We want to build a bench-top taping machine for shops that repack loose SMD parts. People lay the parts by hand into embossed carrier tape. The machine then heat-seals the cover film, counts the parts and winds the tape onto a shipping reel. Plan on about 200 machines a year. It has to handle EIA-481 tape from 8 to 72 mm wide with pockets up to 16 mm deep, and going to another width shouldn't mean swapping parts. Reels are the usual 330 mm ones with a 13 mm bore, up to 2.5 kg when full. Film comes on 76.2 mm cores, in rolls up to 200 mm across.

Two people should be able to load side by side while seated, so give them at least a metre of open tape, no more than 200 mm above the bench. It should run at 8 m of tape a minute. Films differ, so we need up to 180 °C. Each of the two seals needs its own temperature, force and position, the last to 0.1 mm. Peel force has to fall within EIA-481. An empty pocket must stop the tape before it gets sealed. The parts are static-sensitive, so the surfaces they touch must be earthed.

The bench space is 3.1 m long and 850 mm deep, with a shelf 700 mm above it. Keep the machine under 80 kg so that it can be moved. Customers have 220 V single phase and air at 6 bar. One emergency stop must end all motion and heating, and nothing may start again by itself afterwards.

---

**1. What decides the layout**

Hand loading needs a long, low, open track. Sealing, feed and controls can stand together at one end. The tape runs from right to left: supply reel, loading track, sealing heads, feed roller, take-up reel.

- 8 m a minute is 133 mm/s.
- The track must open by 72 − 8 = 64 mm.
- Both seals must follow the width of the tape.

The tape plane lies 175 mm above the bench. The front table is 1,160 mm long and the rear one 1,230 mm.

**2. Seal while the tape runs**

A hot roller touches the film along a narrow line. A stamping head has time to seal, but the tape must stop for it in steps that suit every pocket pitch. I choose two fixed hot blades under which the tape slides. Each is 40 mm long with a 4 mm lead-in ramp at either end, so 32 mm is flat. At 133 mm/s that gives 32 / 133 = 0.24 s of contact. The sealing edge is 0.5 mm wide.

The blades are hardened tool steel on brass heater blocks, each with a 100 W cartridge, a thermocouple and a 257 °C thermal fuse. A 5 mm PEEK barrier keeps the heat out of the aluminium ram: 0.25 W/mK × 1,043 mm² / 5 mm × 140 K is about 7 W, besides what the two screws through it carry.

**3. Close the sealing force inside each head**

If the blade pressed on the track, its force would return through rail, mount and guide pins, and tip the head. Instead, a cylinder below each slide pulls the blade down on an anvil screwed to the same slide. Blade and anvil move sideways together on a micrometer of 0.5 mm pitch.

A 16 mm bore with an 8 mm rod has 151 mm² on the pulling side, which gives 90 N at 6 bar. The lift spring, less the ram's weight, takes about 12 N, so 78 N reaches the film. Each head has its own regulator and temperature controller.

**4. One fixed wall, one moving wall**

If both rails moved, every change of width would shift the sprocket holes, and with them the counting beam and the film's rear edge. So the rear rail is fixed on the sprocket-hole side. The front rail carries its table, head and pinch lever, and moves 16 mm in and 48 mm out from the 24 mm setting.

One screw would let a 1.5 m rail run askew, and the tape has only 0.4 mm of side play. Two M12 screws linked by a toothed belt drive it from one hand wheel. Four miniature profile rails guide it. They are sunk into pads, so 19 mm stays free under the tape.

The ledges under the tape's edges are 3 and 2.8 mm wide and leave 18.6 mm for pockets in 24 mm tape. The widest pockets need more. A 0.6 mm stainless strip forms the front guide wall as far as the heads. Drawn 10 mm along its slanted slots, it comes in 2 mm, and the rail is then set 2 mm further out. That leaves 20.6 mm.

**5. Pull by the tape's edges, not its holes**

Two blades at 78 N, rubbing on two faces at a friction of 0.3, drag with 94 N. The reel brakes bring this to about 96 N. A sprocket with three teeth engaged would load the holes with 96 / (3 × 1.5 × 0.3) = 71 MPa, which is too much for polystyrene.

So a 60 mm polyurethane roller pulls from above, and two narrow wheels pinch the tape's edges against it from below. At 6 bar each wheel presses with 121 × 35 / 38 = 111 N. With a friction of 0.7 the roller grips with 155 N. The torque is 96 N × 0.03 m = 2.9 N m, within the 3.4 N m planned for the stepper. At 48 rpm the tape runs at 151 mm/s.

Beside a sprocket hole, 8 mm tape has only 6.5 × 0.3 = 2 mm², so 96 N would load it with 49 MPa, again too much for polystyrene. A lower sealing force for narrow tape has to be worked out before release, and its peel force tested.

The roller overhangs its bearings so that tape can be threaded from the front. With 72 mm tape the 15 mm shaft sees about 20 N m at the front bearing, or 60 MPa. A notch factor of 2.5 at its shoulder makes that 150 MPa, under the 250 MPa or so that C45 bears in rotating bending.

**6. Wind a growing reel at constant tape speed**

The reel must slow down as it fills. A second controlled motor would need to know the coil's diameter. A gear motor with a slipping felt clutch doesn't. At 32 rpm an empty 102 mm hub takes up 171 mm/s, more than the roller feeds, and the clutch slips from there on. Its 0.4 N m pulls with 8 N at the hub and 2.5 N at a 314 mm coil. Supply reel and film roll run on fixed axles against sprung felts.

**7. A light base with a few accurate faces**

A steel plate of 1,500 × 300 × 20 mm would weigh 71 kg by itself. A folded channel of 3 mm sheet weighs about 16 kg, but folding and welding leave it uneven. Four pads are therefore welded in and then milled in one set-up, and these line up the two rails. A 10 mm aluminium plate at the cabinet's front locates feed bearings, take-up arm and film axle. The shell behind it is thin sheet.

**8. Count, check and stop**

A light beam counts the sprocket holes. A second sensor looks into the pockets 108 mm ahead of the blades, which leaves 0.7 s at full speed. Emergency stop, door switch and power selector act in series on one contactor, which feeds heaters and drives. It stays off until the selector is turned to START.

**Making, at 200 a year**

- Base, shell, door and belt guard: laser cut and folded. Slots and screw holes are cut flat, and bends keep an inside radius of one sheet thickness.
- Tables: polished 304 sheet, 3 mm thick.
- Rails, slides, rams and levers: milled 6061. Ledge, top and anvil way of a rail are cut in one set-up.
- Shafts, axles and pins: turned. Blades, anvils and ram posts are hardened and ground.
- Reel discs and collars: turned acetal. The numbers are too small for moulds.
- Bought: motors, bearings, profile rails, gearbox, belts, cylinders, valves, micrometers, sensors, controllers, PLC and switches.

**Assembly**

1. Weld base and shell, mill the pads, and paint.
2. Bolt on the front plate. Fit the rear rail, width screws, belt and crank, then the air units in the base.
3. Fit profile rails, bearers and front rail, and set the rails parallel.
4. Fit pinch levers, feed bearings, motor and roller.
5. Build each head on the bench and mount it. With the track opened, press each blade flat on its anvil and clamp it.
6. Add film guide, sensors and tables, then panel instruments, shell, take-up arm, electrics and the other air units.
7. Add supply arm, axles, brakes and reels. Thread the tape and test the peel force.

**Check against the brief**

| Target | Verdict |
|---|---|
| Tape 8 to 72 mm | Width met: 16 mm in, 48 mm out; sealing force for 8 mm tape still open |
| Pockets 16 mm deep | Met: 19 mm free |
| No parts swapped | Met, but brake discs, film collar, film cheek, guide strip and pocket sensor are reset with tools |
| 330 mm reels, 2.5 kg | Met: 12.8 mm arbors; 16 mm above the bench; spindle stress about 10 MPa, where 420 steel bears over 200 |
| 200 mm film rolls | Met: side discs are 225 mm, core plugs 76 mm |
| 1 m open, at most 200 mm high | Met: 1,160 mm, 175 mm |
| 8 m/min | Met by the drive: 9 m/min; seal quality at that speed to be tested |
| 180 °C | Parts chosen for 200 °C; to be tested |
| Separate seals, set to 0.1 mm | Separate: met. Micrometer reads 0.01 mm a division; the seal's position to be measured |
| Peel force | To be tested |
| Stop at an empty pocket | To be tested |
| Parts counted | Beam and pocket sensor are in place; the count is to be tested |
| Earthed surfaces | To be measured: greased carriages alone would be an unsure path for the front table, so a flexible earth strap joins front rail and base |
| 3.1 m × 850 × 700 mm | Met: 2,750 × 735 × 592 mm at the widest setting |
| 80 kg | Estimated at 70 kg; to be weighed |
| 220 V, 6 bar | Met: 1.6 A through a 4 A breaker; all forces are reckoned at 6 bar or less |
| Stop without restart | Met for drives, heaters and restart; air still lifts the blades and opens the pinch wheels once after a stop. Question to the buyer: may this stroke stay, since it frees a caught finger? |

Weak spots, all still open:

- With the pinch at only 4 bar the grip falls to 103 N against a drag of 96 N, so high sealing force needs high pinch pressure. This margin of 7% rests on an assumed friction, which must be measured; the lowest pinch pressure for each sealing force then has to be fixed.
- The roller's nip has no guard, which leaves it open for threading but also to fingers. It must get a hinged cover with a switch in series with the emergency stop, though the heaters then cool during threading. How it clears the front head and pinch lever over their 64 mm of travel has to be worked out.
- The stop button is about 490 mm behind the front table's edge, and 540 mm at the widest setting. A second one, wired in series, must come to the front within reach of both seats; its place has to be worked out.
- A full 200 mm film roll hides a strip of the screen, so the screen's layout must keep keys and warnings out of it.

The model below still lacks cover and second button. It can't be released without them.

design.py (build123d, millimetres) builds the pieces and their assembly, and ends with product, the parts list, where each made piece names the folder of its shop programs. Its other words: bodies: what moves as one, the first standing still; joins: how the copies of a body hold; joints: a tree, each at 0 in the pose drawn; stops: copies that meet at the end of a range; couples: gears, screws, belts and cables; followers: pushed along until they touch; springs: their two ends; order: each copy with the way it comes from, and how far; show: about six seconds of the product at work; bends: pressed aside as the other moves; carries: the load of its use; yearly: how many are made in a year; spec: the ratings, loads, sizes and flows of such a product; drives: what moves each axis; tools: tool points with their payload; harnesses: wires and cables with their ends, holds and runs, cut to length. Part 1 of 8:

FILE: design.py
"""Semi-automatic SMD carrier tape taping machine. The tape runs from the supply reel (+x) to the take-up reel (-x)."""

import math
from functools import cache
from itertools import pairwise

from build123d import *


UP, DOWN, LEFT, RIGHT, FRONT, BACK = (0, 0, 1), (0, 0, -1), (-1, 0, 0), (1, 0, 0), (0, -1, 0), (0, 1, 0)
CLEAR = {3: 3.4, 4: 4.5, 5: 5.5, 6: 6.6, 8: 9}  # ISO 273 medium
HEAD = {3: 5.5, 4: 7, 5: 8.5, 6: 10, 8: 13}  # ISO 4762
G18, G14 = 9.73, 13.16  # ISO 228 pipe threads, major diameters
PITCH = {3: 0.5, 4: 0.7, 5: 0.8, 6: 1, 8: 1.25, 10: 1.5, 12: 1.75, G18: 0.907, G14: 1.337}  # ISO 261 coarse, ISO 228
RELIEF = {4: (2.9, 1.5), 5: (3.7, 2), 10: (7.7, 2.5), 12: (9.4, 4)}  # DIN 76 thread undercuts: diameter, width
PIN_D, PRESSED_D, RUNNING_D = 8, 8.03, 7.97  # pins and rods in reamed holes
CLINCH_HOLE, STANDOFF_HOLE_D, PANEL_HOLE_D = {3: 4.2, 4: 5.4}, 7.1, 12.2  # for clinch nuts, clinch standoffs and M12 panel bushes

# What lies between the heads of a group of screws and their thread, where that is a flange, a foot or the floor of a counterbore
GRIP = {"guides": 3.5, "glides": 7, "carriages": 7, "rear bearers": 17, "din rails": 1, "relays": 3, "driver": 3, "service unit": 2, "hinge": 1.5,
        "feed housing": 5, "pillars": 5, "feed motor": 9, "take-up arm": 5, "wind motor": 3, "leg": 5, "cylinder": 18, "anvil": 7, "pull": 4,
        "front bearers": 7.5, "crank block": 18, "blade": 1.8}
# Where a hub's set screw stands on the piece's own axis
SET_Z = {"width knob": 6, "gearbox": 22, "roller": 7.5, "film knob": 30, "collar": 7, "clutch": -3.5, "back flange": 11}

# Base
BASE_L, BASE_W, BASE_T, BASE_LIP = 1500, 300, 3, 20
BASE_Z, DECK_Z = 85, 150
BASE_MID_Z = (BASE_Z + DECK_Z) / 2
UNDER_DECK = DECK_Z - BASE_T
RIGHT_END_T, FIT_UP = 8, 0.3  # what is welded into the channel has this gap
RIB_X, RIB_W = (585, 955), 230
BAR_W, BAR_T, BAR_L = 50, 10, 430
BAR_X, FOOT_INSET = (25, 1145), 32
FEET = [(BAR_X[0], FOOT_INSET - BASE_W), (BAR_X[0], 105), (BAR_X[1], FOOT_INSET - BASE_W), (BAR_X[1], -FOOT_INSET)]
DIAL_X = [493 + 185 * k for k in range(4)]  # regulator, gauge, gauge, regulator
REGULATOR_Z, GAUGE_Z, REGULATOR_HOLE_D, GAUGE_HOLE_D, GAUGE_L = 110, 118, 30.5, 40.5, 28
MANIFOLD_Y, MANIFOLD_L, MANIFOLD_T = -260, 42, 20
MANIFOLD_Z, MANIFOLD_OUT_Y, GALLERY_X, GALLERY_L, PORT_L = (127, 109), (-228, -242), 15, 27, 5
FRONT_LEAD_PORT, FRONT_LEAD_X = (75, -268, DECK_Z), 84
SENSOR_PORT, SENSOR_PORT_D, CLIP_PITCH, CLIP_H, TIE_MOUNT_H = (195, -72, DECK_Z), 15, 8, 7, 4
HOSE_WAY_Y, HOSE_CLIP_X = -235, (267, 385, 520, 650, 775, 900, 1030)  # the row of clips under the deck
HOSE_PORT, LEAD_PORT = (50, 121), (105, 121)  # x, z of the ways from cabinet to base
ENTRY_D, PORT_D, LEAD_HOLE_D = 25, 32, 9  # holes for a cable entry, round its lip, and for a snap bush
ENTRY_CIRCLE, ENTRIES = 12, {"Wall entry": (6, 6, 6), "Hose entry": (4, 4, 4, 4), "Lead entry": (5, 4)}  # what each of them grips

# Tape and track (EIA-481, 24 mm tape)
TAPE_W, TAPE_T, TAPE_Z = 24, 0.3, 175
TAPE_NARROWEST, TAPE_WIDEST, TAPE_SAG_R = 8, 72, 300
POCKET_PITCH, POCKET_L, POCKET_W, POCKET_DEPTH = 20, 14, 14, 5
SPROCKET_D, SPROCKET_PITCH, SPROCKET_EDGE, SPROCKET_TO_POCKET = 1.5, 4, 1.75, 11.5
FILM_W, FILM_T = 21.3, 0.1
TRACK_PLAY, TRACK_SLOT = 0.4, 0.6
GUIDE_WALL_Y = -105  # the fixed wall, on the side of the sprocket holes
REAR, FORE = 1, -1  # the two sides of the track, as the way outward along y
SIDES = (REAR, FORE)
# v is measured outward from a rail's datum line. The two lines clear the widest EIA-481 pockets (B1): 4.35 on 8 tape and 20.1 on 24
WALL_V, EDGE_V = {REAR: 3, FORE: 0.8}, {REAR: 0, FORE: -2}  # guide wall and inner face of a rail: the ledges between them are 3 and 2.8 wide
MOUTH_FLARE, MOUTH_RAMP, TABLE_BEVEL = (30, 4), (12, 2.5), (2, 20)  # lead-ins: of the walls and ledges (long, deep) and under the tables (high, angle)
RAIL_Y = {REAR: GUIDE_WALL_Y - WALL_V[REAR], FORE: GUIDE_WALL_Y - TAPE_W - TRACK_PLAY + WALL_V[FORE]}  # the datum lines
TAPE_Y = GUIDE_WALL_Y - (TAPE_W + TRACK_PLAY) / 2
SPROCKET_Y = TAPE_Y + TAPE_W / 2 - SPROCKET_EDGE
FILM_Y = SPROCKET_Y - SPROCKET_TO_POCKET
RAIL_X0, RAIL_T, RAIL_TOP = -2, 15, TAPE_Z + TRACK_SLOT
RAIL_FOOT = {REAR: DECK_Z + 1, FORE: DECK_Z + 2}  # both stand clear of the deck
WIDTH_IN, WIDTH_OUT = TAPE_W - TAPE_NARROWEST, TAPE_WIDEST - TAPE_W
TABLE_X0, TABLE_W, TABLE_T, TABLE_SCREW_V = 270, 255, 3, 8.5
STRIP_X0, STRIP_DRAW, STRIP_SLOT_W, STRIP_SCREW_X = 160, 10, 3.2, (175, 255, 1465)  # the front guide wall
STRIP_TAB_X, STRIP_TAB_V = (1436, 1456), 30
TABLE_L, TABLE_CORNER = {REAR: 1230, FORE: 1160}, {REAR: 15, FORE: 30}
BEARER_X, BEARER_W, BEARER_L, BEARER_TIP_L, BEARER_TIP_T = (285, 795, 1305), 12, 239, 70, 6
HEAD_GUIDE_X, GUIDE_Y, GUIDE_L, GUIDE_H, GUIDE_PITCH = 58, -189, 160, 13, 25  # size 12 miniature profile rails
GUIDE_X = (HEAD_GUIDE_X, *BEARER_X)
GUIDE_W, GUIDE_Z = 12, DECK_Z - 2  # sunk into their pads, the profile rails leave 19 under the tape
PAD_W, PAD_Y, PAD_Z, PAD_RIM_Z = 16, (-274, -87), (DECK_Z - 7, DECK_Z + 3), DECK_Z + 0.5  # flat bars let into the deck
CARRIAGE_W, CARRIAGE_HOLES, HEAD_CARRIAGE_V = 27, (20, 15), 17.6  # the carriage stays behind the rail's inner face
CARRIAGE_SEAT_X = (HEAD_GUIDE_X - CARRIAGE_W / 2 - 0.5, HEAD_GUIDE_X + CARRIAGE_W / 2 + 0.5)
CARRIAGE_Y, GLIDE_Y, GUIDE_WAY_Z, CARRIAGE_TOP = -162, -285, GUIDE_Z + 9, GUIDE_Z + GUIDE_H
RAIL_SINK = {"front bearers": RAIL_T - EDGE_V[FORE] - GRIP["front bearers"], "width nuts": 8.6, "head carriage": 7.6}  # counterbores in the front rail

# Width drive
WIDTH_SCREW_X, WIDTH_SCREW_Z, NUT_SLOT_W, NUT_SLOT_END = (230, 1255), 120, 9, -252
NUT_Y, NUT_L, NUT_W = RAIL_Y[FORE] - RAIL_T, 27, 24  # y of its front face
NUT_FLAP, NUT_SLIT, NUT_HINGE, JAM_NUT_T = 7, 2, 2, 6
THREAD_Y0, THREAD_Y1 = NUT_Y - WIDTH_OUT - 2 * JAM_NUT_T, NUT_Y + NUT_L + WIDTH_IN
BUSH_FACE_Y = {REAR: -63, FORE: THREAD_Y0}
WIDTH_THREAD, JOURNAL_D = 12, 10
BUSH_D, BUSH_L, BUSH_FLANGE, SCREW_BLOCK_T = 16, 16, 3, 13
BLOCK_STUD_DX, BLOCK_EAR_T, PLAIN_WASHER_T = 23, 7, 0.8
GEARBOX_W, GEAR_D, GEAR_BACK, GEAR_HUB_D, GEAR_HUB_END = 36, 24, 14, 20, 26  # a mitre gearbox; its wheels are measured from where their axes cross
CRANK_D, CRANK_WAY_D, CRANK_BLOCK, CRANK_BLOCK_L, CRANK_SCREW_DZ = 12, 14, (26, 44), 28, 15
CRANK_BUSH_L, WIDTH_LOCK_Z, WIDTH_LOCK_TURNS = 10, 20, 12
KNOB_D, KNOB_H, KNOB_NECK_D, KNOB_NECK_L, KNOB_BORE_L, KNOB_GAP = 70, 14, 25, 14, 18, 1
HANDLE_R, HANDLE_D, HANDLE_L, HANDLE_STUD_L = 24, 16, 40, 12
RULE_X, RULE_L, RULE_W, RULE_T = 1482, 80, 13, 0.5
WIDTH_PULLEY_Y, WIDTH_END_Y = -46, -24
BELT_PITCH, BELT_W, PULLEY_W, PULLEY_HUB = 5, 10, 15, 6  # T5
WIDTH_TEETH = 20
WIDTH_BELT_Y = WIDTH_PULLEY_Y + PULLEY_HUB + (PULLEY_W - BELT_W) / 2
IDLER_D, IDLER_LIFT = 16, 10
IDLER = (WIDTH_SCREW_X[1] - 55, WIDTH_SCREW_Z - WIDTH_TEETH * BELT_PITCH / math.tau - 0.5 - IDLER_D / 2)  # it bears on the back of the lower run
HANGER_Y, HANGER_W = WIDTH_BELT_Y - 1, 36

# Cabinet
CAB_X0, CAB_X1, CAB_TOP, CAB_DEPTH = -125, 190, 505, 300
PLATE_T, SHEET_T, FLOOR_T, CAB_LIP, SWITCH_LIP = 10, 1.5, 2, 22, 28
SHELL_Y1 = 280
CAB_MID_X, CAB_MID_Z = (CAB_X0 + CAB_X1) / 2, (BASE_Z + CAB_TOP) / 2
PANEL_AT, PANEL_SIZE, PANEL_T = (54, 0, 288), (224, 64), 4  # the plate is thinned behind controllers and selectors
SCREEN_AT, SCREEN_SIZE, SCREEN_CUT = (54, 0, 401), (212, 150), (200, 138)
CONTROLLER_AT = [(-23, 0, 288), (41, 0, 288)]
CONTROLLER_CUT = (45.4, 45.4)  # IEC 61554, 45 x 45
SELECTOR_AT = [(105, 0, 278), (145, 0, 278)]
SELECTOR_HOLE_D = 22.3  # IEC 60947-5-1
CONTACTS_DEPTH, CONTACTS_PITCH, CONTROLLER_DEPTH, CONTROLLER_PITCH = 47, 24, 84, 6.2  # their terminals, behind the panel
START_BLOCK_X, START_TURN = -10, 45  # the power selector turns on past ON to START, and springs back
REAR_LEAD_AT = (84, 0, 247)
ARM_SLOT = (38, 174, 254)  # rear edge, bottom, top
SLOT_COVER_T, SLOT_NOTCH = 1.5, (27, 212)  # y, z of the notch for the wind motor's lead
GROMMET_AT, INLET_AT, PLUG_L = (CAB_X0, 148, 253), (CAB_X0, 76, 142), 42
INLET_CUT, INLET_HOLES, INLET_FLANGE_T = (27.5, 20), 40, 3  # IEC 60320 C14 with a screw flange
PEDAL_AT = (CAB_X1, 245, 105)
STOP_AT, STOP_TRAVEL = (CAB_X1, 110, 483), 5
AIR_X = -157
SERVICE_AT, WALL_REGULATOR_AT = (AIR_X, 238, 388), (AIR_X, 83, 352)
AIR_BODY_W, REGULATOR_T, REGULATOR_PORT_Z, FILTER_X, BOWL_Z = 40, 36, -21, 23, -22
DOME_D, DOME_Z, DRIP_TUBE_D = 18, (16, 34), 6
DOOR_AT = (CAB_MID_X, CAB_DEPTH, CAB_MID_Z)
VENT_X, VENT_Z, VENT_SIZE = (-75, 0, 75), range(-168, -119, 12), (60, 4)  # the air's way in, from the door's middle
FAN, FAN_SIZE, FAN_T, FAN_HOLES, FAN_FLANGE = (CAB_MID_X, 420), 80, 25, 71.5, 4  # it blows out through the door
FAN_BORE, FAN_HUB_D, FAN_STRUT, GRILLE_R = 76.4, 35, (4, 3), (35, 28, 21)
HINGE_AT = [(CAB_X1 + 3, SHELL_Y1 + 0.25, z) for z in (160, 430)]
LOCK_AT, LOCK_GRIP = (CAB_X0 + 42, CAB_DEPTH, CAB_MID_Z), CAB_DEPTH - SHELL_Y1 + SHEET_T
DOOR_SWITCH_AT, DOOR_SWITCH_STROKE = (CAB_X0 + 60, SHELL_Y1 - SHEET_T, CAB_TOP - 12.5), 4
STRAP_AT = {"Right wall": (CAB_X1 - 13, SHELL_Y1 - SHEET_T, 385), "Door": (CAB_X1 - 58, CAB_DEPTH, 385)}  # studs of the door's earth strap
CHASSIS_X, CHASSIS_T, CHASSIS_Y, CHASSIS_Z = 178, 2, (62, 256), (120, 478)
DIN_H, DIN_SCREW_INSET = 7.5, 15  # EN 60715 rail 35 x 7.5
DIN_RAILS = {"upper": (125, 420, 120), "lower": (178, 262, 156), "supply": (165, 400, 100)}  # y, z, length; the last is on the left wall
CHASSIS_RAILS = ("upper", "lower")
BOARD_SIZE, BOARD_HOLES, BOARD_T, BOARD_GAP = (64, 90), (56, 82), 1.6, 8
BOARD_AT = (CHASSIS_X - BOARD_GAP, 221, 410)
RELAY_AT = [(CHASSIS_X, y, 157) for y in (150, 203)]
RELAY_H, RELAY_HOLES, RELAY_TERMINALS = 23, 47.6, (25.4, 46)
RAIL_DEVICES = {  # width, height, depth, height of the nose, depth of the shoulders, clamps in a row
    "PLC": (110, 90, 70, 62, 50, 22), "Power supply": (40, 125, 113, 110, 100, 4), "Contactor": (35.6, 85, 62, 45, 44, 4),
    "Breaker": (35.6, 85, 68, 45, 44, 2), "Fuse terminal": (5.2, 47.7, 47, 26, 31.5, 1), "End stop": (5, 46, 30, 20, 18, 1),
    **dict.fromkeys(("Terminal", "Neutral terminal", "Earth terminal"), (5.2, 47.7, 42, 33.4, 31.5, 1))}
VENTS = {"PLC": 5, "Power supply": 12}  # slots in top and bottom
TERMINALS = [f"{kind}-{n + 1}" for kind, count in (("Neutral terminal", 2), ("Earth terminal", 2), ("Fuse terminal", 3), ("Terminal", 7)) for n in range(count)]
RAIL_ROWS = {"upper": ["End stop-1", "PLC-1", "End stop-2"],  # from front to rear
             "lower": ["End stop-3", "Contactor-1", "Breaker-1", *TERMINALS, "End stop-4"],
             "supply": ["End stop-5", "Power supply-1", "End stop-6"]}
DUCT_AT, DUCT_L, DUCT_W, DUCT_H, DUCT_T = (CHASSIS_X, 165, 345), 180, 25, 60, 1.5
DUCT_SLOTS, DUCT_PITCH, DUCT_SLOT_W, DUCT_BARB = 9, 20, 8, (0.5, 3)
EARTH_AT, BOND_AT = (CHASSIS_X, 100, 157), (CHASSIS_X, 78, 186)
BASE_BOND, SHELL_BOND = (150, 133), (CAB_X1, 36, 240)  # earth bolt through base and front plate, and the shell's earth stud
RAIL_BOND, DECK_BOND = (1474, RAIL_T, 164), (1452, -225, UNDER_DECK)  # the front track's earth strap: x, v, z of its screw in the rail, and its stud in the deck
FLOOR_Z = BASE_Z + FLOOR_T
DRIVER_AT, DRIVER_W, DRIVER_HOLES = (-20, 234, FLOOR_Z), 75, 110
VALVE_AT = [(-65, 105, FLOOR_Z), (85, 130, FLOOR_Z)]  # pinch, seal
VALVE_W, VALVE_H, VALVE_HOLES = 27, 18, [(-8, 9), (8, 9)]
EXHAUST_D, EXHAUST_OUT, EXHAUST_L, EXHAUST_HOLE_D = 12, 11, 15, 14  # an elbow's leg takes each exhaust out through the floor
FITTING_H = {"Small fitting": 17, "Valve fitting": 17, "Valve inlet fitting": 19, "Valve inlet tee": 40, "Regulator fitting": 15, "Supply fitting": 17}  # from seat to mouth

# Feed
ROLLER_D, ROLLER_CORE_D, ROLLER_L, ROLLER_Y = 60, 42, 100, -85
FEED_X, FEED_Z = -48, TAPE_Z + TAPE_T + FILM_T + ROLLER_D / 2
HOUSING_D, HOUSING_NOSE_Y, HOUSING_BACK_Y = 52, -64, 18
CORE_Y, CORE_L, FEED_SHAFT_D, FEED_COLLAR_D = -70, 131, 15, 20
CIRCLIP_GROOVE_D = 14.3  # DIN 471
MOTOR_HOLES, MOTOR_L, PILLAR_L = 69.6, 98, 70  # NEMA 34
MOTOR_Y, COUPLING_Y = PLATE_T + PILLAR_L, 22
PIVOT_X, PIVOT_Z, PINCH_OPEN = -10, 148, 10
LEG_X0, LEG_FOOT_Z = -18, 100
WHEEL_D, WHEEL_W, WHEEL_RIM = 24, 8, 2.6  # the narrow rim lies flush with the rail's inner face, under the tape's flange
WHEEL_ON_LEVER = (FEED_X - PIVOT_X, TAPE_Z - WHEEL_D / 2 - PIVOT_Z)
LEVER_V, LEVER_W, LEVER_FACE, LEVER_DROP = 0.3, 19, -33, 35
TONGUE_V, FORK_SIZE = (3.6, 11.4), (8, 28)
PIVOT_SEAT_D, PIVOT_EYE_D = 4.98, 5.05  # round an ISO 2338 dowel of 5
ROD_TIP_R, PINCH_FLAT, PINCH_PORT_Z, PINCH_NOSE, PINCH_ROD_D = 4, 8.8, (7, 57), 10, 5

# Sealing heads
HEAD_X, LIFT = 107, 8
# Blade and anvil move together: in, past the second row of holes of tapes from 32 up; out, to the datum line for the widest pockets
SEAL_IN, SEAL_OUT = {REAR: 2, FORE: 3}, 1
BLADE_L, BLADE_T, BLADE_EDGE, BLADE_BEVEL, BLADE_V, BLADE_RAMP = 40, 3, 0.5, 30, -0.7, (4, 1)  # the seals lie 0.4 and 0.7 inside the film's edges
BLADE_Z = TAPE_Z + TAPE_T + FILM_T + LIFT
ANVIL_L, ANVIL_V, ANVIL_T, ANVIL_FOOT_Z, ANVIL_RAMP = 44, BLADE_V - 0.3, 2.5, 166, (0.5, 10)  # a ramp's depth and angle
ANVIL_WAY_Z, ANVIL_ROOT_R, ANVIL_SCREW_DX, ANVIL_SCREW_Z = TAPE_Z - ANVIL_T - 1, 0.5, 17, 169
HOT_L, HOT_V, HOT_Z, BARRIER_T = 44, (BLADE_V + BLADE_T, 26), (188, 204), 5
BARRIER_LIP, BLADE_SCREW_DX, BLADE_PIN_Z = 1.5, 13, HOT_Z[0] + 4.5
BLADE_PIN, BLADE_PIN_V, BLADE_SEAT_D, BLADE_EYE_D = (3, 8), BLADE_V + 0.2, 2.98, 3.2  # an ISO 2338 dowel, and the holes round it
HEATER_D, HEATER_V, COUPLE_V, HEATER_Z = 6, 13.5, 7, 199
FUSE_D, FUSE_BORE, FUSE_V, FUSE_DEPTH, FUSE_SCREW_DX, EARTH_Z = 5, 5.1, 20.5, 16, 18, 192.5
MOUNT_X, MOUNT_V, MOUNT_Z = (HEAD_X - 72, HEAD_X + 48), RAIL_T + 12, (153, 188)
SLIDE_V, SLIDE_Z, SLIDE_EAR_V, SLIDE_FILLET = (MOUNT_V + 3.5, 66), (166, 190), 41, 4.2
ANVIL_SEAT_L, ANVIL_SEAT_V = ANVIL_L + 8, SLIDE_V[0] + 1  # a rebate of the slide
PIN_X, PIN_Z = (HEAD_X - 40, HEAD_X + 40), 181
MOUNT_SCREW_X, MOUNT_SCREW_Z = (HEAD_X - 19.5, PIN_X[1]), 158.5
SLIDE_BUSH_D, SLIDE_BUSH_L = 10, 10  # ISO 3547
PIN_SPRING_L, PIN_END_V, PIN_HEAD_D, PIN_HEAD_T, PIN_SLOT = 10, (84, 68), 2 * (PIN_Z - RAIL_TOP), 2.5, (PIN_D + 1, PIN_D)
PIN_NUT_V = (SLIDE_V[1] + PIN_SPRING_L, SLIDE_EAR_V + SEAL_OUT)  # the first nut backs the spring, the second stops the slide
MICROMETER_X, MICROMETER_V, MICROMETER_PITCH, MICROMETER_STEM_D = HEAD_X - 60, 38, 0.5, 9.5
RAM_V, POST_X, RAM_Z, RAM_T = 46, (HEAD_X - 21, HEAD_X + 21), 200, 8
RAM_TOP, RAM_STEP_V = HOT_Z[1] + BARRIER_T + RAM_T, RAM_V - 14
SEAL_CYLINDER_L, SEAL_CYLINDER_W, SEAL_CYLINDER_HOLES, SEAL_ROD_OUT = 45, 29, (18, 18), 14.5
WASHER_T, SMALL_WASHER_T, RING_TONGUE_T = 0.5, 0.4, 0.8
LEAD_CLIP_DX, LEAD_CLIP_V, LEAD_CLIP_REACH, LEAD_CLIP_T, HEAD_LEAD_D = 25, 36, 13, 1, 5
LEAD_CLAMP_REACH, LEAD_CLAMP_Z, LEAD_CLAMP_Y = 9, 205, (-212, -110)  # the clamps that anchor the leads behind their bushes
PULL_FLATS, PULL_SLOT, PULL_STUD_L = 6, (9.4, 6.2), 8
LIFT_SEAT_D, LIFT_SEAT_Z = 13, 170
POST_D, POST_PRESSED_D, POST_RUNNING_D, POST_HEAD_D, POST_HEAD_T = 6, 6.025, 5.97, 8, 1.5
BALL_BUSH_D, BALL_BUSH_L, BUSH_SEAT_D, BUSH_POCKET = 12, 35, 12.03, (13, 10)  # two ball cages in each take the blade's tipping
GUARD_L, GUARD_V, GUARD_T, STANDOFF_H, STANDOFF_V, STANDOFF_DX = 76, (6, 64), 2, 16, 58, (8, 25)

# Film path and sensors
FILM_AXLE, FILM_ROLL_D, FILM_CORE_D, CLEAR_DISC_D, CLEAR_DISC_T = (-105, 479), 140, 94, 225, 3
FILM_CORE_W, FILM_CORE_BORE = 22, 76.2  # 3 inch core
CORE_PLUG_D, CORE_PLUG_L = 76, CLEAR_DISC_T + 2.5  # one from each side centres a core of any width
UPPER_ROD, UPPER_ROD_D, UPPER_ROD_L = (174, 483), 15, 208
LAYING_ROD, LAYING_ROD_D, ROD_SEAT_L = (197, 180), PIN_D, 6
FILM_SCREW, FILM_ADJUST, FILM_THREAD, FILM_THREAD_L = (192, 197), (-1, 2), 8, 26
FILM_JOURNAL_D, FILM_KNOB_D, SHOE_FORK_Z = 6, 14, (LAYING_ROD[1] - 3, LAYING_ROD[1] + 5)
FILM_BLOCK_X, FILM_POST_T, FILM_POST_TOP, FILM_LOCK_TURNS = (183, 207), 10, 220, 32
FILM_POST_Y, FILM_END_Y, FILM_END_T = RAIL_Y[REAR] + RAIL_T, -200, 18
SHOE_Y, SHOE_L, SHOE_TOP, CHEEK_T = FILM_POST_Y + FILM_ADJUST[0], 19, 218, 12
CHEEK_ROD, CHEEK_ROD_D, CHEEK_ROD_L, CHEEK_STUD_L = (FILM_SCREW[0], 208), 6, 80, 9.5  # an ISO 7379 shoulder screw
FILM_EDGE_Y = {s: FILM_Y + s * (FILM_W + TRACK_PLAY) / 2 for s in SIDES}  # the faces that steer the film
SENSOR_AT, SENSOR_Z = [(249, SPROCKET_Y), (235, FILM_Y)], (192, 200)  # over the sprocket holes, and over the pockets
SENSOR_L, SENSOR_REACH = 28, {"Tape sensor": 19, "Hole receiver": 23, "Hole emitter": 3.5}  # from lock nut to lens
BEAM_WAY = (5, 2.5)  # a groove up the rear rail's face lets the light through the ledge
SENSOR_SLOT = (5.5, 22)  # the pocket sensor is set over the pockets of each tape

# Reels and arms
REEL_D, REEL_BORE, REEL_HUB_D, REEL_WALL = 330, 13, 102, 2.5  # EIA-481
REEL_BEAD_W, REEL_BEAD_H = 4, 1.2
ARBOR_D, ARBOR_END_Y = 12.8, -266  # for the 13 mm bore of EIA-481 reels
STUB_L, ROD_STUD, ROD_STUD_L = 9.5, 8, 25  # the axles' M10 ends and the guide rods' studs stand out so far
TAKE_UP_REEL_W, SUPPLY_REEL_W = 30, 38
TAKE_UP_TURN, SUPPLY_TURN, DRIVE_PIN_R = 92, 18, 9
TAKE_UP_COIL_D, SUPPLY_COIL_D = 314, 186
RETAINER_SPRING_L, REEL_COLLAR_D, REEL_COLLAR_L = 30, 33, 14
SPIGOT_D, COLLAR_SPIGOT_D, SPIGOT_L = 22, 22.48, 8  # they centre a retainer's spring, and the collar's grips its end coils
REEL_FLANGE_D, FILM_FLANGE_D, FLANGE_T, AXLE_D = 100, 80, 6, 24
FELT_D, FELT_T, CUP_GAP = 44, 2, 0.5
BRAKE_D, BRAKE_L, AXLE_COLLAR = 50, 10, 4
ARM_ROOT, ARM_L, ARM_W, ARM_T, ARM_SLOPE = (-113, 207), 376, 55, 10, 4
SPINDLE_NOSE_Y, SPINDLE_COLLAR, ARM_PORT = -80, 6, 135
SPINDLE_D, SPINDLE_COLLAR_D, SPINDLE_WAY_D, DRIVE_PIN_D = 12, 16, 25, 3
DRIVE_SHANK_D, DRIVE_NOSE_D = DRIVE_PIN_D + 0.03, 1.4  # the nose is for the drive slot of EIA-481 reels, 1.5 at its narrowest
CLUTCH_JOURNAL_D, CLUTCH_BUSH_D, CLUTCH_FLATS, WAIST = SPINDLE_D - 0.04, 14, 10.2, (0.2, 1)  # a waist's depth and run-out
WIND_TEETH, WIND_BELT_TEETH, WIND_CENTRES = (30, 16), 51, 69.1
WIND_SLOT = (-6, 2)  # the motor slides in to take the belt over its flange, and out to tension it
CLUTCH_Y, CLUTCH_BORE, CLUTCH_SPRING_L, CLUTCH_WEB, PRESSURE_DISC_T = 27.5, SPINDLE_D, 18, 2, 3
WIND_MOTOR_Y, WIND_GEAR_D, WIND_BOSS_D, WIND_OFFSET, WIND_HOLES = PLATE_T + ARM_T - GRIP["wind motor"], 37, 12, 7, 31
ENTRY_ROD_D, ENTRY_ROD_L = 16, 135
ENTRY_ROD = (1585, TAPE_Z + TAPE_T + ENTRY_ROD_D / 2)
STRUT_SLOPE, STRUT_BELOW, STRUT_ABOVE, STRUT_W, STRUT_T = 38, 85, 300, 32, 12
LINK_SLOPE, LINK_L, LINK_T = -10.5, 112, 10
LINK_Y = TAPE_Y + SUPPLY_REEL_W / 2 + FELT_T + BRAKE_L + AXLE_COLLAR  # the link's front face
STRUT_Y = LINK_Y + LINK_T
FILM_SHOULDER_Y = FILM_Y + FILM_CORE_W / 2 + CLEAR_DISC_T + FLANGE_T + FELT_T + BRAKE_L

# Coil springs: outside, wire, active coils, free and fitted length
COILS = {"Slide spring": (10.5, 1, 4, 18.5, PIN_SPRING_L),  # 16 to 28 N, on the guide pin's own axis, holds a slide on its micrometer
         "Lift spring": (12, 1, 8, 38, RAM_Z - LIFT_SEAT_Z),  # 8 N holds a ram of 4 N up without air
         "Clutch spring": (17, 1.8, 4, 24, CLUTCH_SPRING_L),  # 46 N: two felts slip at 0.4 N m
         "Retainer spring": (26, 1.8, 9, 45, RETAINER_SPRING_L)}  # 11 N: a reel slips on its felt at 0.08 N m


# ---------------------------------------------------------------- places

def aim(point, way, turn=0):
    """The place at point whose z runs along way, turned about it. Facing front or to a side, its y is up."""
    across = (0, way[0], 0) if abs(way[0]) > 0.9 else (1, 0, 0)
    return Location(Plane(point, x_dir=across, z_dir=way)) * Rot(0, 0, turn)


def facing(axis, y, way=FRONT, turn=0):
    """The place at y on a cross axis (x, z)."""
    return aim((axis[0], y, axis[1]), way, turn)


def beside(side, x, v, z):
    """The point that lies v outward of that side's datum line."""
    return (x, RAIL_Y[side] + side * v, z)


def outward(side, x, v, z):
    return aim(beside(side, x, v, z), (0, side, 0))


def inward(side, x, v, z):
    return aim(beside(side, x, v, z), (0, -side, 0))


def upright(side, x, v, z):
    """For a piece that serves both sides: the front one is turned half round."""
    return aim(beside(side, x, v, z), UP, 0 if side == REAR else 180)


def polar(centre, length, angle):
    return (centre[0] + length * math.cos(math.radians(angle)), centre[1] + length * math.sin(math.radians(angle)))


def ring_of(place, d, count, start=0):
    return [place * Pos(*polar((0, 0), d / 2, start + 360 * k / count)) for k in range(count)]


def corners(place, across, along):
    return [place * Pos(i * across / 2, j * along / 2) for i in (-1, 1) for j in (-1, 1)]


def radial(place, r, z, angle=0):
    """On a round piece: the place r from its axis that looks outward."""
    return place * Rot(0, 0, angle) * aim((r, 0, z), RIGHT)


def sunk(places, depth):
    return [place * Pos(0, 0, -depth) for place in places]


def raised(places, height):
    return sunk(places, -height)


def clip_eye(reach):
    """Where a lead runs through a P clip, seen from its screw."""
    return aim((-reach, 0, -HEAD_LEAD_D / 2), BACK)


HERE = Location()

# Ports of the air units, each on its own piece, looking out
REGULATOR_PORTS = [aim((i * AIR_BODY_W / 2, 0, REGULATOR_PORT_Z), (i, 0, 0)) for i in (1, -1)]  # inlet, outlet
SERVICE_PORTS = [aim((i * (FILTER_X + AIR_BODY_W / 2), 0, 0), (i, 0, 0)) for i in (1, -1)]
REGULATOR_GAUGE_PORT, SERVICE_GAUGE_PORT = aim((0, REGULATOR_T / 2, REGULATOR_PORT_Z), BACK), aim((FILTER_X, AIR_BODY_W / 2, 0), BACK)
BOWL_SEATS = [(i * FILTER_X, 0, BOWL_Z) for i in (1, -1)]
VALVE_OUTLETS = [aim((x, -VALVE_W / 2, VALVE_H / 2), FRONT) for x in (-9.5, 9.5)]
VALVE_INLET, *VALVE_EXHAUSTS = [aim((x, VALVE_W / 2, VALVE_H / 2), BACK) for x in (0, -16, 16)]
PINCH_PORTS = [aim((0, -PINCH_FLAT, -z), FRONT) for z in PINCH_PORT_Z]
SEAL_PORTS = [aim((SEAL_CYLINDER_W / 2, 0, z), RIGHT) for z in (-6, 6 - SEAL_CYLINDER_L)]

# Places in the machine
FEED = (FEED_X, FEED_Z)
TAKE_UP = polar(ARM_ROOT, -ARM_L, ARM_SLOPE)
WIND_MOTOR = polar(TAKE_UP, WIND_CENTRES, ARM_SLOPE)
ELBOW = polar(ENTRY_ROD, STRUT_ABOVE, STRUT_SLOPE)
SUPPLY = polar(ELBOW, LINK_L, LINK_SLOPE)
BASE_AT, CABINET_AT, MANIFOLD_AT = (0, 0, BASE_Z), (CAB_X0, 0, BASE_Z), (BASE_T, MANIFOLD_Y, BASE_MID_Z)
ARM_AT = facing(TAKE_UP, PLATE_T, turn=ARM_SLOPE)
STRUT_AT = facing(ENTRY_ROD, STRUT_Y, turn=STRUT_SLOPE)
LINK_AT = facing(ELBOW, LINK_Y, turn=LINK_SLOPE)
ARM_BLOCK_AT = (BASE_L, STRUT_Y, BASE_MID_Z)
WIND_MOTOR_AT = facing(WIND_MOTOR, WIND_MOTOR_Y, BACK, -ARM_SLOPE)
WIND_SHAFT_AT = WIND_MOTOR_AT * Rot(0, 0, 180 / WIND_TEETH[1])
WIND_PULLEY_AT = WIND_SHAFT_AT * Pos(0, 0, CLUTCH_Y + FELT_T - PULLEY_HUB - WIND_MOTOR_Y)
CLUTCH_PULLEY_AT = facing(TAKE_UP, CLUTCH_Y + FELT_T, BACK, -ARM_SLOPE)
PRESSURE_DISC_Y = CLUTCH_Y + 2 * FELT_T + PULLEY_W
CLUTCH_SPRING_AT = facing(TAKE_UP, PRESSURE_DISC_Y + PRESSURE_DISC_T, BACK)
BACK_FLANGE_AT = facing(TAKE_UP, TAPE_Y + TAKE_UP_REEL_W / 2, BACK)
DRIVE_PIN_ON_FLANGE = Pos(*polar((0, 0), DRIVE_PIN_R, 60 - TAKE_UP_TURN))
RETAINER_AT = [facing(TAKE_UP, TAPE_Y - TAKE_UP_REEL_W / 2, turn=233), facing(SUPPLY, TAPE_Y - SUPPLY_REEL_W / 2, turn=45),
               facing(FILM_AXLE, FILM_Y - FILM_CORE_W / 2 - CLEAR_DISC_T, turn=35)]
RETAINER_SPRING_AT = raised(RETAINER_AT, FLANGE_T)
REEL_COLLAR_AT = raised(RETAINER_SPRING_AT, RETAINER_SPRING_L)
STAR_KNOB_AT = [radial(place, ARBOR_D / 2, REEL_COLLAR_L / 2) for place in REEL_COLLAR_AT]
DRAG_PLUNGER_AT = [radial(place, ARBOR_D / 2, REEL_COLLAR_L / 2, -90) for place in REEL_COLLAR_AT]
BRAKE_AT = [facing(SUPPLY, LINK_Y - AXLE_COLLAR), facing(FILM_AXLE, FILM_SHOULDER_Y)]
GUIDE_ROD_AT = [facing(ENTRY_ROD, STRUT_Y), facing(UPPER_ROD, 0)]
COLLAR_AT = facing(UPPER_ROD, FILM_Y + FILM_W / 2 + 14.5)
FILM_LOCK_AT = (FILM_SCREW[0], FILM_POST_Y + FILM_POST_T / 2, FILM_SCREW[1] + (FILM_JOURNAL_D - 0.05) / 2)
CHEEK_AT = (LAYING_ROD[0], FILM_EDGE_Y[FORE], LAYING_ROD[1])
CHEEK_LOCK = (CHEEK_ROD[0], FILM_EDGE_Y[FORE] - CHEEK_T / 2)
FILM_KNOB_AT = facing(FILM_SCREW, FILM_END_Y - FILM_END_T - 0.2)
LEVER_AT = {s: Pos(beside(s, PIVOT_X, 0, PIVOT_Z)) * Rot(0, -PINCH_OPEN, 0) for s in SIDES}
WHEEL_AT = {s: LEVER_AT[s] * aim((WHEEL_ON_LEVER[0], s * EDGE_V[s], WHEEL_ON_LEVER[1]), (0, s, 0)) for s in SIDES}
PINCH_CYLINDER_AT = {s: LEVER_AT[s] * aim((LEVER_FACE, s * (LEVER_V + LEVER_W / 2), -LEVER_DROP), RIGHT) for s in SIDES}
SEAL_CYLINDER_AT = {s: aim(beside(s, HEAD_X, RAM_V, SLIDE_Z[0]), UP) for s in SIDES}
HEAD_AT = beside(REAR, HEAD_X, 0, TAPE_Z)  # origin of the pieces that serve both heads
RAM_AT = [upright(s, HEAD_X, 0, TAPE_Z) for s in SIDES]
SLIDE_SPRING_AT = [outward(s, PIN_X[0], SLIDE_V[1], PIN_Z) for s in SIDES]
SLIDE_BUSH_AT = [outward(s, PIN_X[0], v, PIN_Z) for s in SIDES for v in (SLIDE_V[0], SLIDE_V[1] - SLIDE_BUSH_L)]
MICROMETER_AT = [outward(s, MICROMETER_X, MICROMETER_V, PIN_Z) * Rot(0, 0, 180 * (s == REAR)) for s in SIDES]
HEATER_AT = [aim(beside(s, HEAD_X - 20, HEATER_V, HEATER_Z), LEFT) for s in SIDES]
COUPLE_AT = [aim(beside(s, HEAD_X - HOT_L / 2, COUPLE_V, HEATER_Z), LEFT) for s in SIDES]
FUSE_AT = [aim(beside(s, HEAD_X - HOT_L / 2, FUSE_V, HEATER_Z), LEFT) for s in SIDES]
LEAD_CLIP_AT = [Pos(beside(s, HEAD_X - LEAD_CLIP_DX, LEAD_CLIP_V, RAM_TOP)) for s in SIDES]
CLAMP_STUD_AT = [aim((FRONT_LEAD_X - LEAD_CLAMP_REACH, y, DECK_Z), DOWN) for y in LEAD_CLAMP_Y]
LEAD_CLAMP_AT = [facing((REAR_LEAD_AT[0] + LEAD_CLAMP_REACH, LEAD_CLAMP_Z), PLATE_T + LEAD_CLIP_T), *[place * Rot(0, 180, 0) for place in raised(CLAMP_STUD_AT, BASE_T + LEAD_CLIP_T)]]
SENSOR_SEAT = {"Hole receiver": Pos(*SENSOR_AT[0], SENSOR_Z[1]), "Tape sensor": Pos(*SENSOR_AT[1], SENSOR_Z[1]), "Hole emitter": aim((*SENSOR_AT[0], UNDER_DECK), DOWN, 90)}
FEED_BEARING_AT = [facing(FEED, HOUSING_BACK_Y), facing(FEED, HOUSING_NOSE_Y, BACK)]
TAKE_UP_BEARING_AT = [facing(TAKE_UP, PLATE_T), facing(TAKE_UP, SPINDLE_NOSE_Y, BACK)]
WHEEL_BEARING_AT = raised(WHEEL_AT.values(), WHEEL_W - 5)
BUSHED_ENDS = [(WIDTH_SCREW_X[0], REAR), (WIDTH_SCREW_X[0], FORE), (WIDTH_SCREW_X[1], REAR)]  # the gearbox carries the fourth end
SCREW_BLOCK_AT = [aim((x, BUSH_FACE_Y[s] + s * (BUSH_FLANGE + SCREW_BLOCK_T / 2), WIDTH_SCREW_Z), UP) for x, s in BUSHED_ENDS]
GEARBOX = (WIDTH_SCREW_X[1], THREAD_Y0 - GEAR_HUB_END, WIDTH_SCREW_Z)
GEAR_AT = {"input": aim(GEARBOX, RIGHT, -90), "output": aim(GEARBOX, BACK, 90)}
ON_DECK = aim((0, 0, DECK_Z - WIDTH_SCREW_Z), DOWN)
BLOCK_STUD_AT = [*[place * ON_DECK * Pos(i * BLOCK_STUD_DX, 0) for place in SCREW_BLOCK_AT for i in (-1, 1)], *corners(Pos(GEARBOX) * ON_DECK, 2 * BLOCK_STUD_DX, 2 * BLOCK_STUD_DX)]
CRANK_BLOCK_AT = aim((BASE_L, *GEARBOX[1:]), RIGHT)
CRANK_AT = CRANK_BLOCK_AT * Rot(0, 0, -90)
WIDTH_LOCK_AT = radial(CRANK_BLOCK_AT, (JOURNAL_D - 0.05) / 2, WIDTH_LOCK_Z, 180)
GUIDE_PAD_AT = [Pos(x, GUIDE_Y, GUIDE_Z) for x in GUIDE_X]
CARRIAGE_AT = [Pos(beside(FORE, HEAD_GUIDE_X, HEAD_CARRIAGE_V, GUIDE_Z)), *[Pos(x, CARRIAGE_Y, GUIDE_Z) for x in BEARER_X]]
WIDTH_NUT_AT = [Pos(x, NUT_Y, RAIL_FOOT[FORE]) for x in WIDTH_SCREW_X]
ENTRY_AT = {"Wall entry": aim(GROMMET_AT, LEFT, 90), "Hose entry": facing(HOSE_PORT, -BASE_T, turn=45), "Lead entry": facing(LEAD_PORT, -BASE_T, turn=180)}
FAN_AT = facing(FAN, CAB_DEPTH - SHEET_T)
FAN_NUT_AT = corners(FAN_AT * Pos(0, 0, FAN_FLANGE), FAN_HOLES, FAN_HOLES)
STOP_BUTTON_AT = aim(STOP_AT, RIGHT, 90)
WIDTH_PULLEY_AT = [facing((x, WIDTH_SCREW_Z), WIDTH_PULLEY_Y, BACK) for x in WIDTH_SCREW_X]
IDLER_AT = [facing(IDLER, WIDTH_BELT_Y + y, BACK) for y in (0, BELT_W / 2)]
STUD_AT = [aim(at, way) for at, way in zip(STRAP_AT.values(), (BACK, FRONT))]
BOND_FACE_AT = [facing(BASE_BOND, PLATE_T, BACK), aim(SHELL_BOND, LEFT) * Pos(0, 0, SHEET_T)]
DECK_BOND_AT = aim(DECK_BOND, UP)
WIDTH_KNOB_AT = CRANK_AT * Pos(0, 0, CRANK_BLOCK_L + KNOB_GAP)
HANDLE_ON_KNOB = Pos(*polar((0, 0), HANDLE_R, 45), KNOB_NECK_L + KNOB_H)
REGULATOR_AT = [aim((DIAL_X[0], BASE_T - BASE_W, REGULATOR_Z), FRONT), aim((DIAL_X[3], BASE_T - BASE_W, REGULATOR_Z), FRONT), aim(WALL_REGULATOR_AT, UP, 90)]
SERVICE_UNIT_AT = aim(SERVICE_AT, UP, 90)
GAUGE_AT = [*(aim((x, GAUGE_L - BASE_W, GAUGE_Z), FRONT) for x in DIAL_X[1:3]),
            *(aim(port.position, LEFT) for port in (REGULATOR_AT[2] * REGULATOR_GAUGE_PORT, SERVICE_UNIT_AT * SERVICE_GAUGE_PORT))]
Y_PIECE_AT = [Pos(-10, y, z) * Rot(0, -22, 0) * aim((0, 0, 0), RIGHT) for y, z in ((-168, 24), (-162, 36))]


def rod_reach(opened):
    """From a pinch cylinder's shoulder to the middle of its rod's ball end, with the lever so many degrees open."""
    a = math.radians(opened)
    return (LEG_X0 - ROD_TIP_R - PIVOT_X - LEVER_DROP * math.sin(a)) / math.cos(a) - LEVER_FACE


def on_rail(rail, along=0):
    x, way = (CHASSIS_X - DIN_H, LEFT) if rail in CHASSIS_RAILS else (CAB_X0 + SHEET_T + DIN_H, RIGHT)
    return aim((x, DIN_RAILS[rail][0] + along, DIN_RAILS[rail][1]), way)


def row_on(rail):
    """The places of the devices that stand side by side in the middle of a DIN rail."""
    widths = [RAIL_DEVICES[copy.split("-")[0]][0] for copy in RAIL_ROWS[rail]]
    return {copy: on_rail(rail, sum(widths[:k]) + (widths[k] - sum(widths)) / 2) for k, copy in enumerate(RAIL_ROWS[rail])}


PINCH_STROKE = rod_reach(0) - rod_reach(PINCH_OPEN)
DEVICE_AT = row_on("upper") | row_on("lower") | row_on("supply")
RAIL_STUD_AT = sunk([on_rail("supply", i * (DIN_RAILS["supply"][2] / 2 - DIN_SCREW_INSET)) for i in (-1, 1)], DIN_H + SHEET_T)

# Air fittings: each place is the seat, looking out of the port
PINCH_FITTING_AT = [PINCH_CYLINDER_AT[s] * port for s in SIDES for port in PINCH_PORTS]
MANIFOLD_FITTING_AT = [place for z in MANIFOLD_Z for place in (aim((GALLERY_X, MANIFOLD_Y + MANIFOLD_L, z), BACK), *(aim((BASE_T + MANIFOLD_T, y, z), RIGHT) for y in MANIFOLD_OUT_Y))]
FLOW_CONTROL_AT = [SEAL_CYLINDER_AT[s] * port * Rot(0, 0, turn) for s in SIDES for port, turn in zip(SEAL_PORTS, (-120, -90))]
REGULATOR_FITTING_AT = [place * port for place in REGULATOR_AT for port in REGULATOR_PORTS]
SERVICE_FITTING_AT = [SERVICE_UNIT_AT * port for port in SERVICE_PORTS]
GAUGE_ELBOW_AT = [place * REGULATOR_GAUGE_PORT * Rot(0, 0, turn) for place, turn in zip(REGULATOR_AT, (10, 170))]
GAUGE_FITTING_AT = [place * aim((0, 0, -1.5), DOWN, turn) for place, turn in zip(GAUGE_AT, (190, -10))]
GAUGE_BRANCH, GAUGE_BRANCH_L = aim((0, 0, 16), RIGHT), 22
ELBOW_BRANCH, ELBOW_BRANCH_L = aim((0, 0, 8), RIGHT), 18
TEE_BRANCH, TEE_BRANCH_L = aim((0, 0, 20), FRONT), 20
VALVE_OUTLET_AT = [Pos(at) * port for at in VALVE_AT for port in VALVE_OUTLETS]
VALVE_INLET_AT = [Pos(at) * VALVE_INLET for at in VALVE_AT]
EXHAUST_AT = [Pos(at) * port for at in VALVE_AT for port in VALVE_EXHAUSTS]
EXHAUST_LEG = aim((0, 0, EXHAUST_OUT), BACK)
EXHAUST_MOUTH = EXHAUST_LEG * Pos(0, 0, EXHAUST_L)
EXHAUST_GROMMET_AT = [place * EXHAUST_LEG * Pos(0, 0, VALVE_H / 2 + FLOOR_T) for place in EXHAUST_AT]

# Holders for hoses and cables, which run along their x: the piece that each sticks on, and its place
HOLDERS = {
    "Tube clip": {
        "floor": ("Cabinet floor-1", Pos(-15, 58, FLOOR_Z)),
        "foot bar": ("Left foot bar-1", aim((BAR_X[0], -95, BASE_Z), UP, -90)),
        "window": ("Base-1", aim((172, -255, UNDER_DECK), DOWN)),
        **{f"deck {n}": ("Base-1", aim((x, HOSE_WAY_Y, UNDER_DECK), DOWN)) for n, x in enumerate(HOSE_CLIP_X, 1)}},
    "Tie mount": {
        "rear press": ("Base-1", aim((182, -170, UNDER_DECK), DOWN, -90)),
        "sensors": ("Base-1", aim((164, -36, UNDER_DECK), DOWN, 200)),
        "emitter": ("Base-1", aim((WIDTH_SCREW_X[0], -82, UNDER_DECK), DOWN)),
        **{f"arm {n}": ("Take-up arm-1", ARM_AT * aim((u, 0, -ARM_T), DOWN)) for n, u in ((1, 190), (2, 325))},
        "front lead": ("Front plate-1", aim((55, PLATE_T, 185), BACK, -90)),
        "selectors": ("Front plate-1", aim((125, PLATE_T, 215), BACK, -90)),
        **{f"left wall {n}": ("Left wall-1", aim((CAB_X0 + SHEET_T, y, 285), RIGHT)) for n, y in ((1, 80), (2, 215))},
        "regulator": ("Left wall-1", aim((CAB_X0, 125, 345), LEFT, -105)),
        **{f"floor {n}": ("Cabinet floor-1", Pos(x, 28, FLOOR_Z)) for n, x in ((1, -15), (2, 120))},
        **{f"right wall {n}": ("Right wall-1", aim((CAB_X1 - SHEET_T, 266, z), LEFT, -90)) for n, z in ((1, 300), (2, 215))},
        **{f"roof {n}": ("Roof-1", aim((x, y, CAB_TOP - SHEET_T), DOWN)) for n, x, y in ((1, 0, 205), (2, 60, 200))},
        "supply": ("Roof-1", aim((5, 115, CAB_TOP - SHEET_T), DOWN, 50)),
        "screen": ("Touch panel-1", aim(SCREEN_AT, BACK) * Pos(25, -10, 36) * Rot(0, 0, 75)),
        "contactor side": ("Contactor-1", DEVICE_AT["Contactor-1"] * aim((RAIL_DEVICES["Contactor"][0] / 2, 0, 48), RIGHT)),
        "PLC side": ("PLC-1", DEVICE_AT["PLC-1"] * aim((-55, 0, 58), LEFT)),
        "motor": ("Feed motor-1", aim((FEED_X - 24, MOTOR_Y + MOTOR_L, FEED_Z - 15), BACK, 80)),
        "valve": ("Solenoid valve-2", Pos(VALVE_AT[1]) * aim((27, -3, VALVE_H), UP, 90)),
        **{f"door {n}": ("Door-1", facing(at, CAB_DEPTH - SHEET_T, turn=-45)) for n, at in ((1, (55, 350)), (2, (130, 275)))},
        "door post": ("Right wall-1", facing((CAB_X1 - 12.5, 218), SHELL_Y1, BACK, 90))}}

# Screws: kind, thread, length and the places of their heads. The same places give the holes.
# Those of rams, pinch wheels, motors, turning hubs and lock cam are set in threadlocker, as are rod studs and axles; no join names it
PLATE_SCREW_XZ = {"left": [(CAB_X0 + 12, z) for z in (125, 313, 431)], "right": [(CAB_X1 - 12, z) for z in (195, 313, 431)],
                  "roof": [(x, CAB_TOP - 12) for x in (-55, 46, 147)], "floor": [(-55, BASE_Z + 12)]}
SCREWS = {
    "foot bar": ("Cap", 5, 20, [aim((BAR_X[0] + dx, y, BASE_Z - BAR_T), DOWN) for dx in (-13, 13) for y in (13 - BASE_W, -13)]),
    "width pulley 1": ("Set", 4, 6, [radial(WIDTH_PULLEY_AT[0], 10.5, PULLEY_HUB / 2)]),
    "width pulley 2": ("Set", 4, 6, [radial(WIDTH_PULLEY_AT[1], 10.5, PULLEY_HUB / 2)]),
    "width knob": ("Set", 4, 8, [radial(WIDTH_KNOB_AT, KNOB_NECK_D / 2, SET_Z["width knob"])]),
    "gearbox input": ("Set", 4, 5, [radial(GEAR_AT["input"], 9.5, SET_Z["gearbox"])]),
    "gearbox output": ("Set", 4, 5, [radial(GEAR_AT["output"], (JOURNAL_D - 0.05) / 2 + 5, SET_Z["gearbox"])]),
    "crank block": ("Cap", 4, 25, [CRANK_BLOCK_AT * Pos(0, i * CRANK_SCREW_DZ, GRIP["crank block"]) for i in (-1, 1)]),
    "guide strip": ("Button", 3, 6, [aim(beside(FORE, x, TABLE_SCREW_V, RAIL_TOP), UP) for x in STRIP_SCREW_X]),
    "lead clamp": ("Button", 4, 6, [LEAD_CLAMP_AT[0] * Rot(180, 0, 0)]),
    "idler hanger": ("Button", 3, 6, [aim((IDLER[0] + dx, HANGER_Y - 17, DECK_Z), UP) for dx in (-10, 10)]),
    "idler": ("Cap", 5, 25, [facing(IDLER, WIDTH_BELT_Y + BELT_W, BACK)]),
    "manifold": ("Countersunk", 3, 8, [aim((0, MANIFOLD_Y + 9, z), LEFT) for z in MANIFOLD_Z]),
    "guides": ("Cap", 3, 8, [aim((x, GUIDE_Y + GUIDE_PITCH * (k - 2.5), GUIDE_Z + GRIP["guides"]), UP) for x in GUIDE_X for k in range(6)]),
    "glides": ("Cap", 3, 10, [aim((x, GLIDE_Y, DECK_Z + GRIP["glides"]), UP) for x in BEARER_X]),
    "carriages": ("Cap", 3, 10, [p for place in raised(CARRIAGE_AT[1:], GUIDE_H + GRIP["carriages"]) for p in corners(place, *CARRIAGE_HOLES)]),
    "head carriage": ("Cap", 3, 10, corners(CARRIAGE_AT[0] * Pos(0, 0, GUIDE_H + GRIP["carriages"]), *CARRIAGE_HOLES)[1::2]),
    "front bearers": ("Cap", 4, 16, [inward(FORE, x + dx, RAIL_T - GRIP["front bearers"], 168.5) for x in BEARER_X for dx in (-4.5, 4.5)]),
    "width nuts": ("Cap", 5, 25, [aim(beside(FORE, x, RAIL_T / 2, RAIL_TOP - RAIL_SINK["width nuts"]), UP) for x in WIDTH_SCREW_X]),
    **{f"backlash {n}": ("Cap", 3, 16, [facing((x + dx, WIDTH_SCREW_Z - 8), NUT_Y + NUT_L, BACK) for dx in (-8, 8)]) for n, x in enumerate(WIDTH_SCREW_X, 1)},
    "rear rail": ("Cap", 5, 20, [aim(beside(REAR, x, RAIL_T / 2, PAD_Z[0]), DOWN) for x in GUIDE_X]),
    "rear bearers": ("Cap", 3, 20, [aim((x, y, DECK_Z + GRIP["rear bearers"]), UP) for x in BEARER_X for y in (-76, -14)]),
    "plate to base": ("Cap", 6, 12, [aim((x, -BASE_T, z), FRONT) for x in (22, 180) for z in (103, 133)]),
    **{f"plate {edge}": ("Countersunk", 4, 16, [facing(at, 0) for at in spots]) for edge, spots in PLATE_SCREW_XZ.items()},
    "cabinet floor": ("Cap", 6, 12, [aim((BAR_X[0], y, FLOOR_Z), UP) for y in (40, 72)]),
    "chassis": ("Button", 4, 8, [aim((CHASSIS_X, y, z), LEFT) for y in (CHASSIS_Y[0] + 10, CHASSIS_Y[1] - 10) for z in (CHASSIS_Z[0] + 7, CHASSIS_Z[1] - 7)]),
    "din rails": ("Button", 4, 6, [aim((CHASSIS_X - GRIP["din rails"], y + i * (length / 2 - DIN_SCREW_INSET), z), LEFT) for y, z, length in map(DIN_RAILS.get, CHASSIS_RAILS) for i in (-1, 1)]),
    "duct": ("Button", 4, 6, [aim(DUCT_AT, LEFT) * Pos(u, 0, DUCT_T) for u in (-60, 60)]),
    "relays": ("Button", 4, 8, [aim(at, LEFT) * Pos(0, i * RELAY_HOLES / 2, GRIP["relays"]) for at in RELAY_AT for i in (-1, 1)]),
    "earth": ("Button", 4, 6, raised([aim(EARTH_AT, LEFT)], WASHER_T)),
    "bond": ("Button", 4, 6, raised([aim(BOND_AT, LEFT)], WASHER_T + RING_TONGUE_T)),
    "base bond": ("Button", 4, 20, [facing(BASE_BOND, -BASE_T - WASHER_T)]),
    "rail bond": ("Button", 4, 6, raised([outward(FORE, *RAIL_BOND)], WASHER_T + RING_TONGUE_T)),
    "board": ("Button", 3, 6, corners(aim(BOARD_AT, LEFT) * Pos(0, 0, BOARD_T), *BOARD_HOLES)),
    "driver": ("Button", 4, 6, [Pos(DRIVER_AT) * Pos(i * DRIVER_HOLES / 2, 0, GRIP["driver"]) for i in (-1, 1)]),
    "valves": ("Cap", 3, 22, [Pos(at) * Pos(*hole, VALVE_H) for at in VALVE_AT for hole in VALVE_HOLES]),
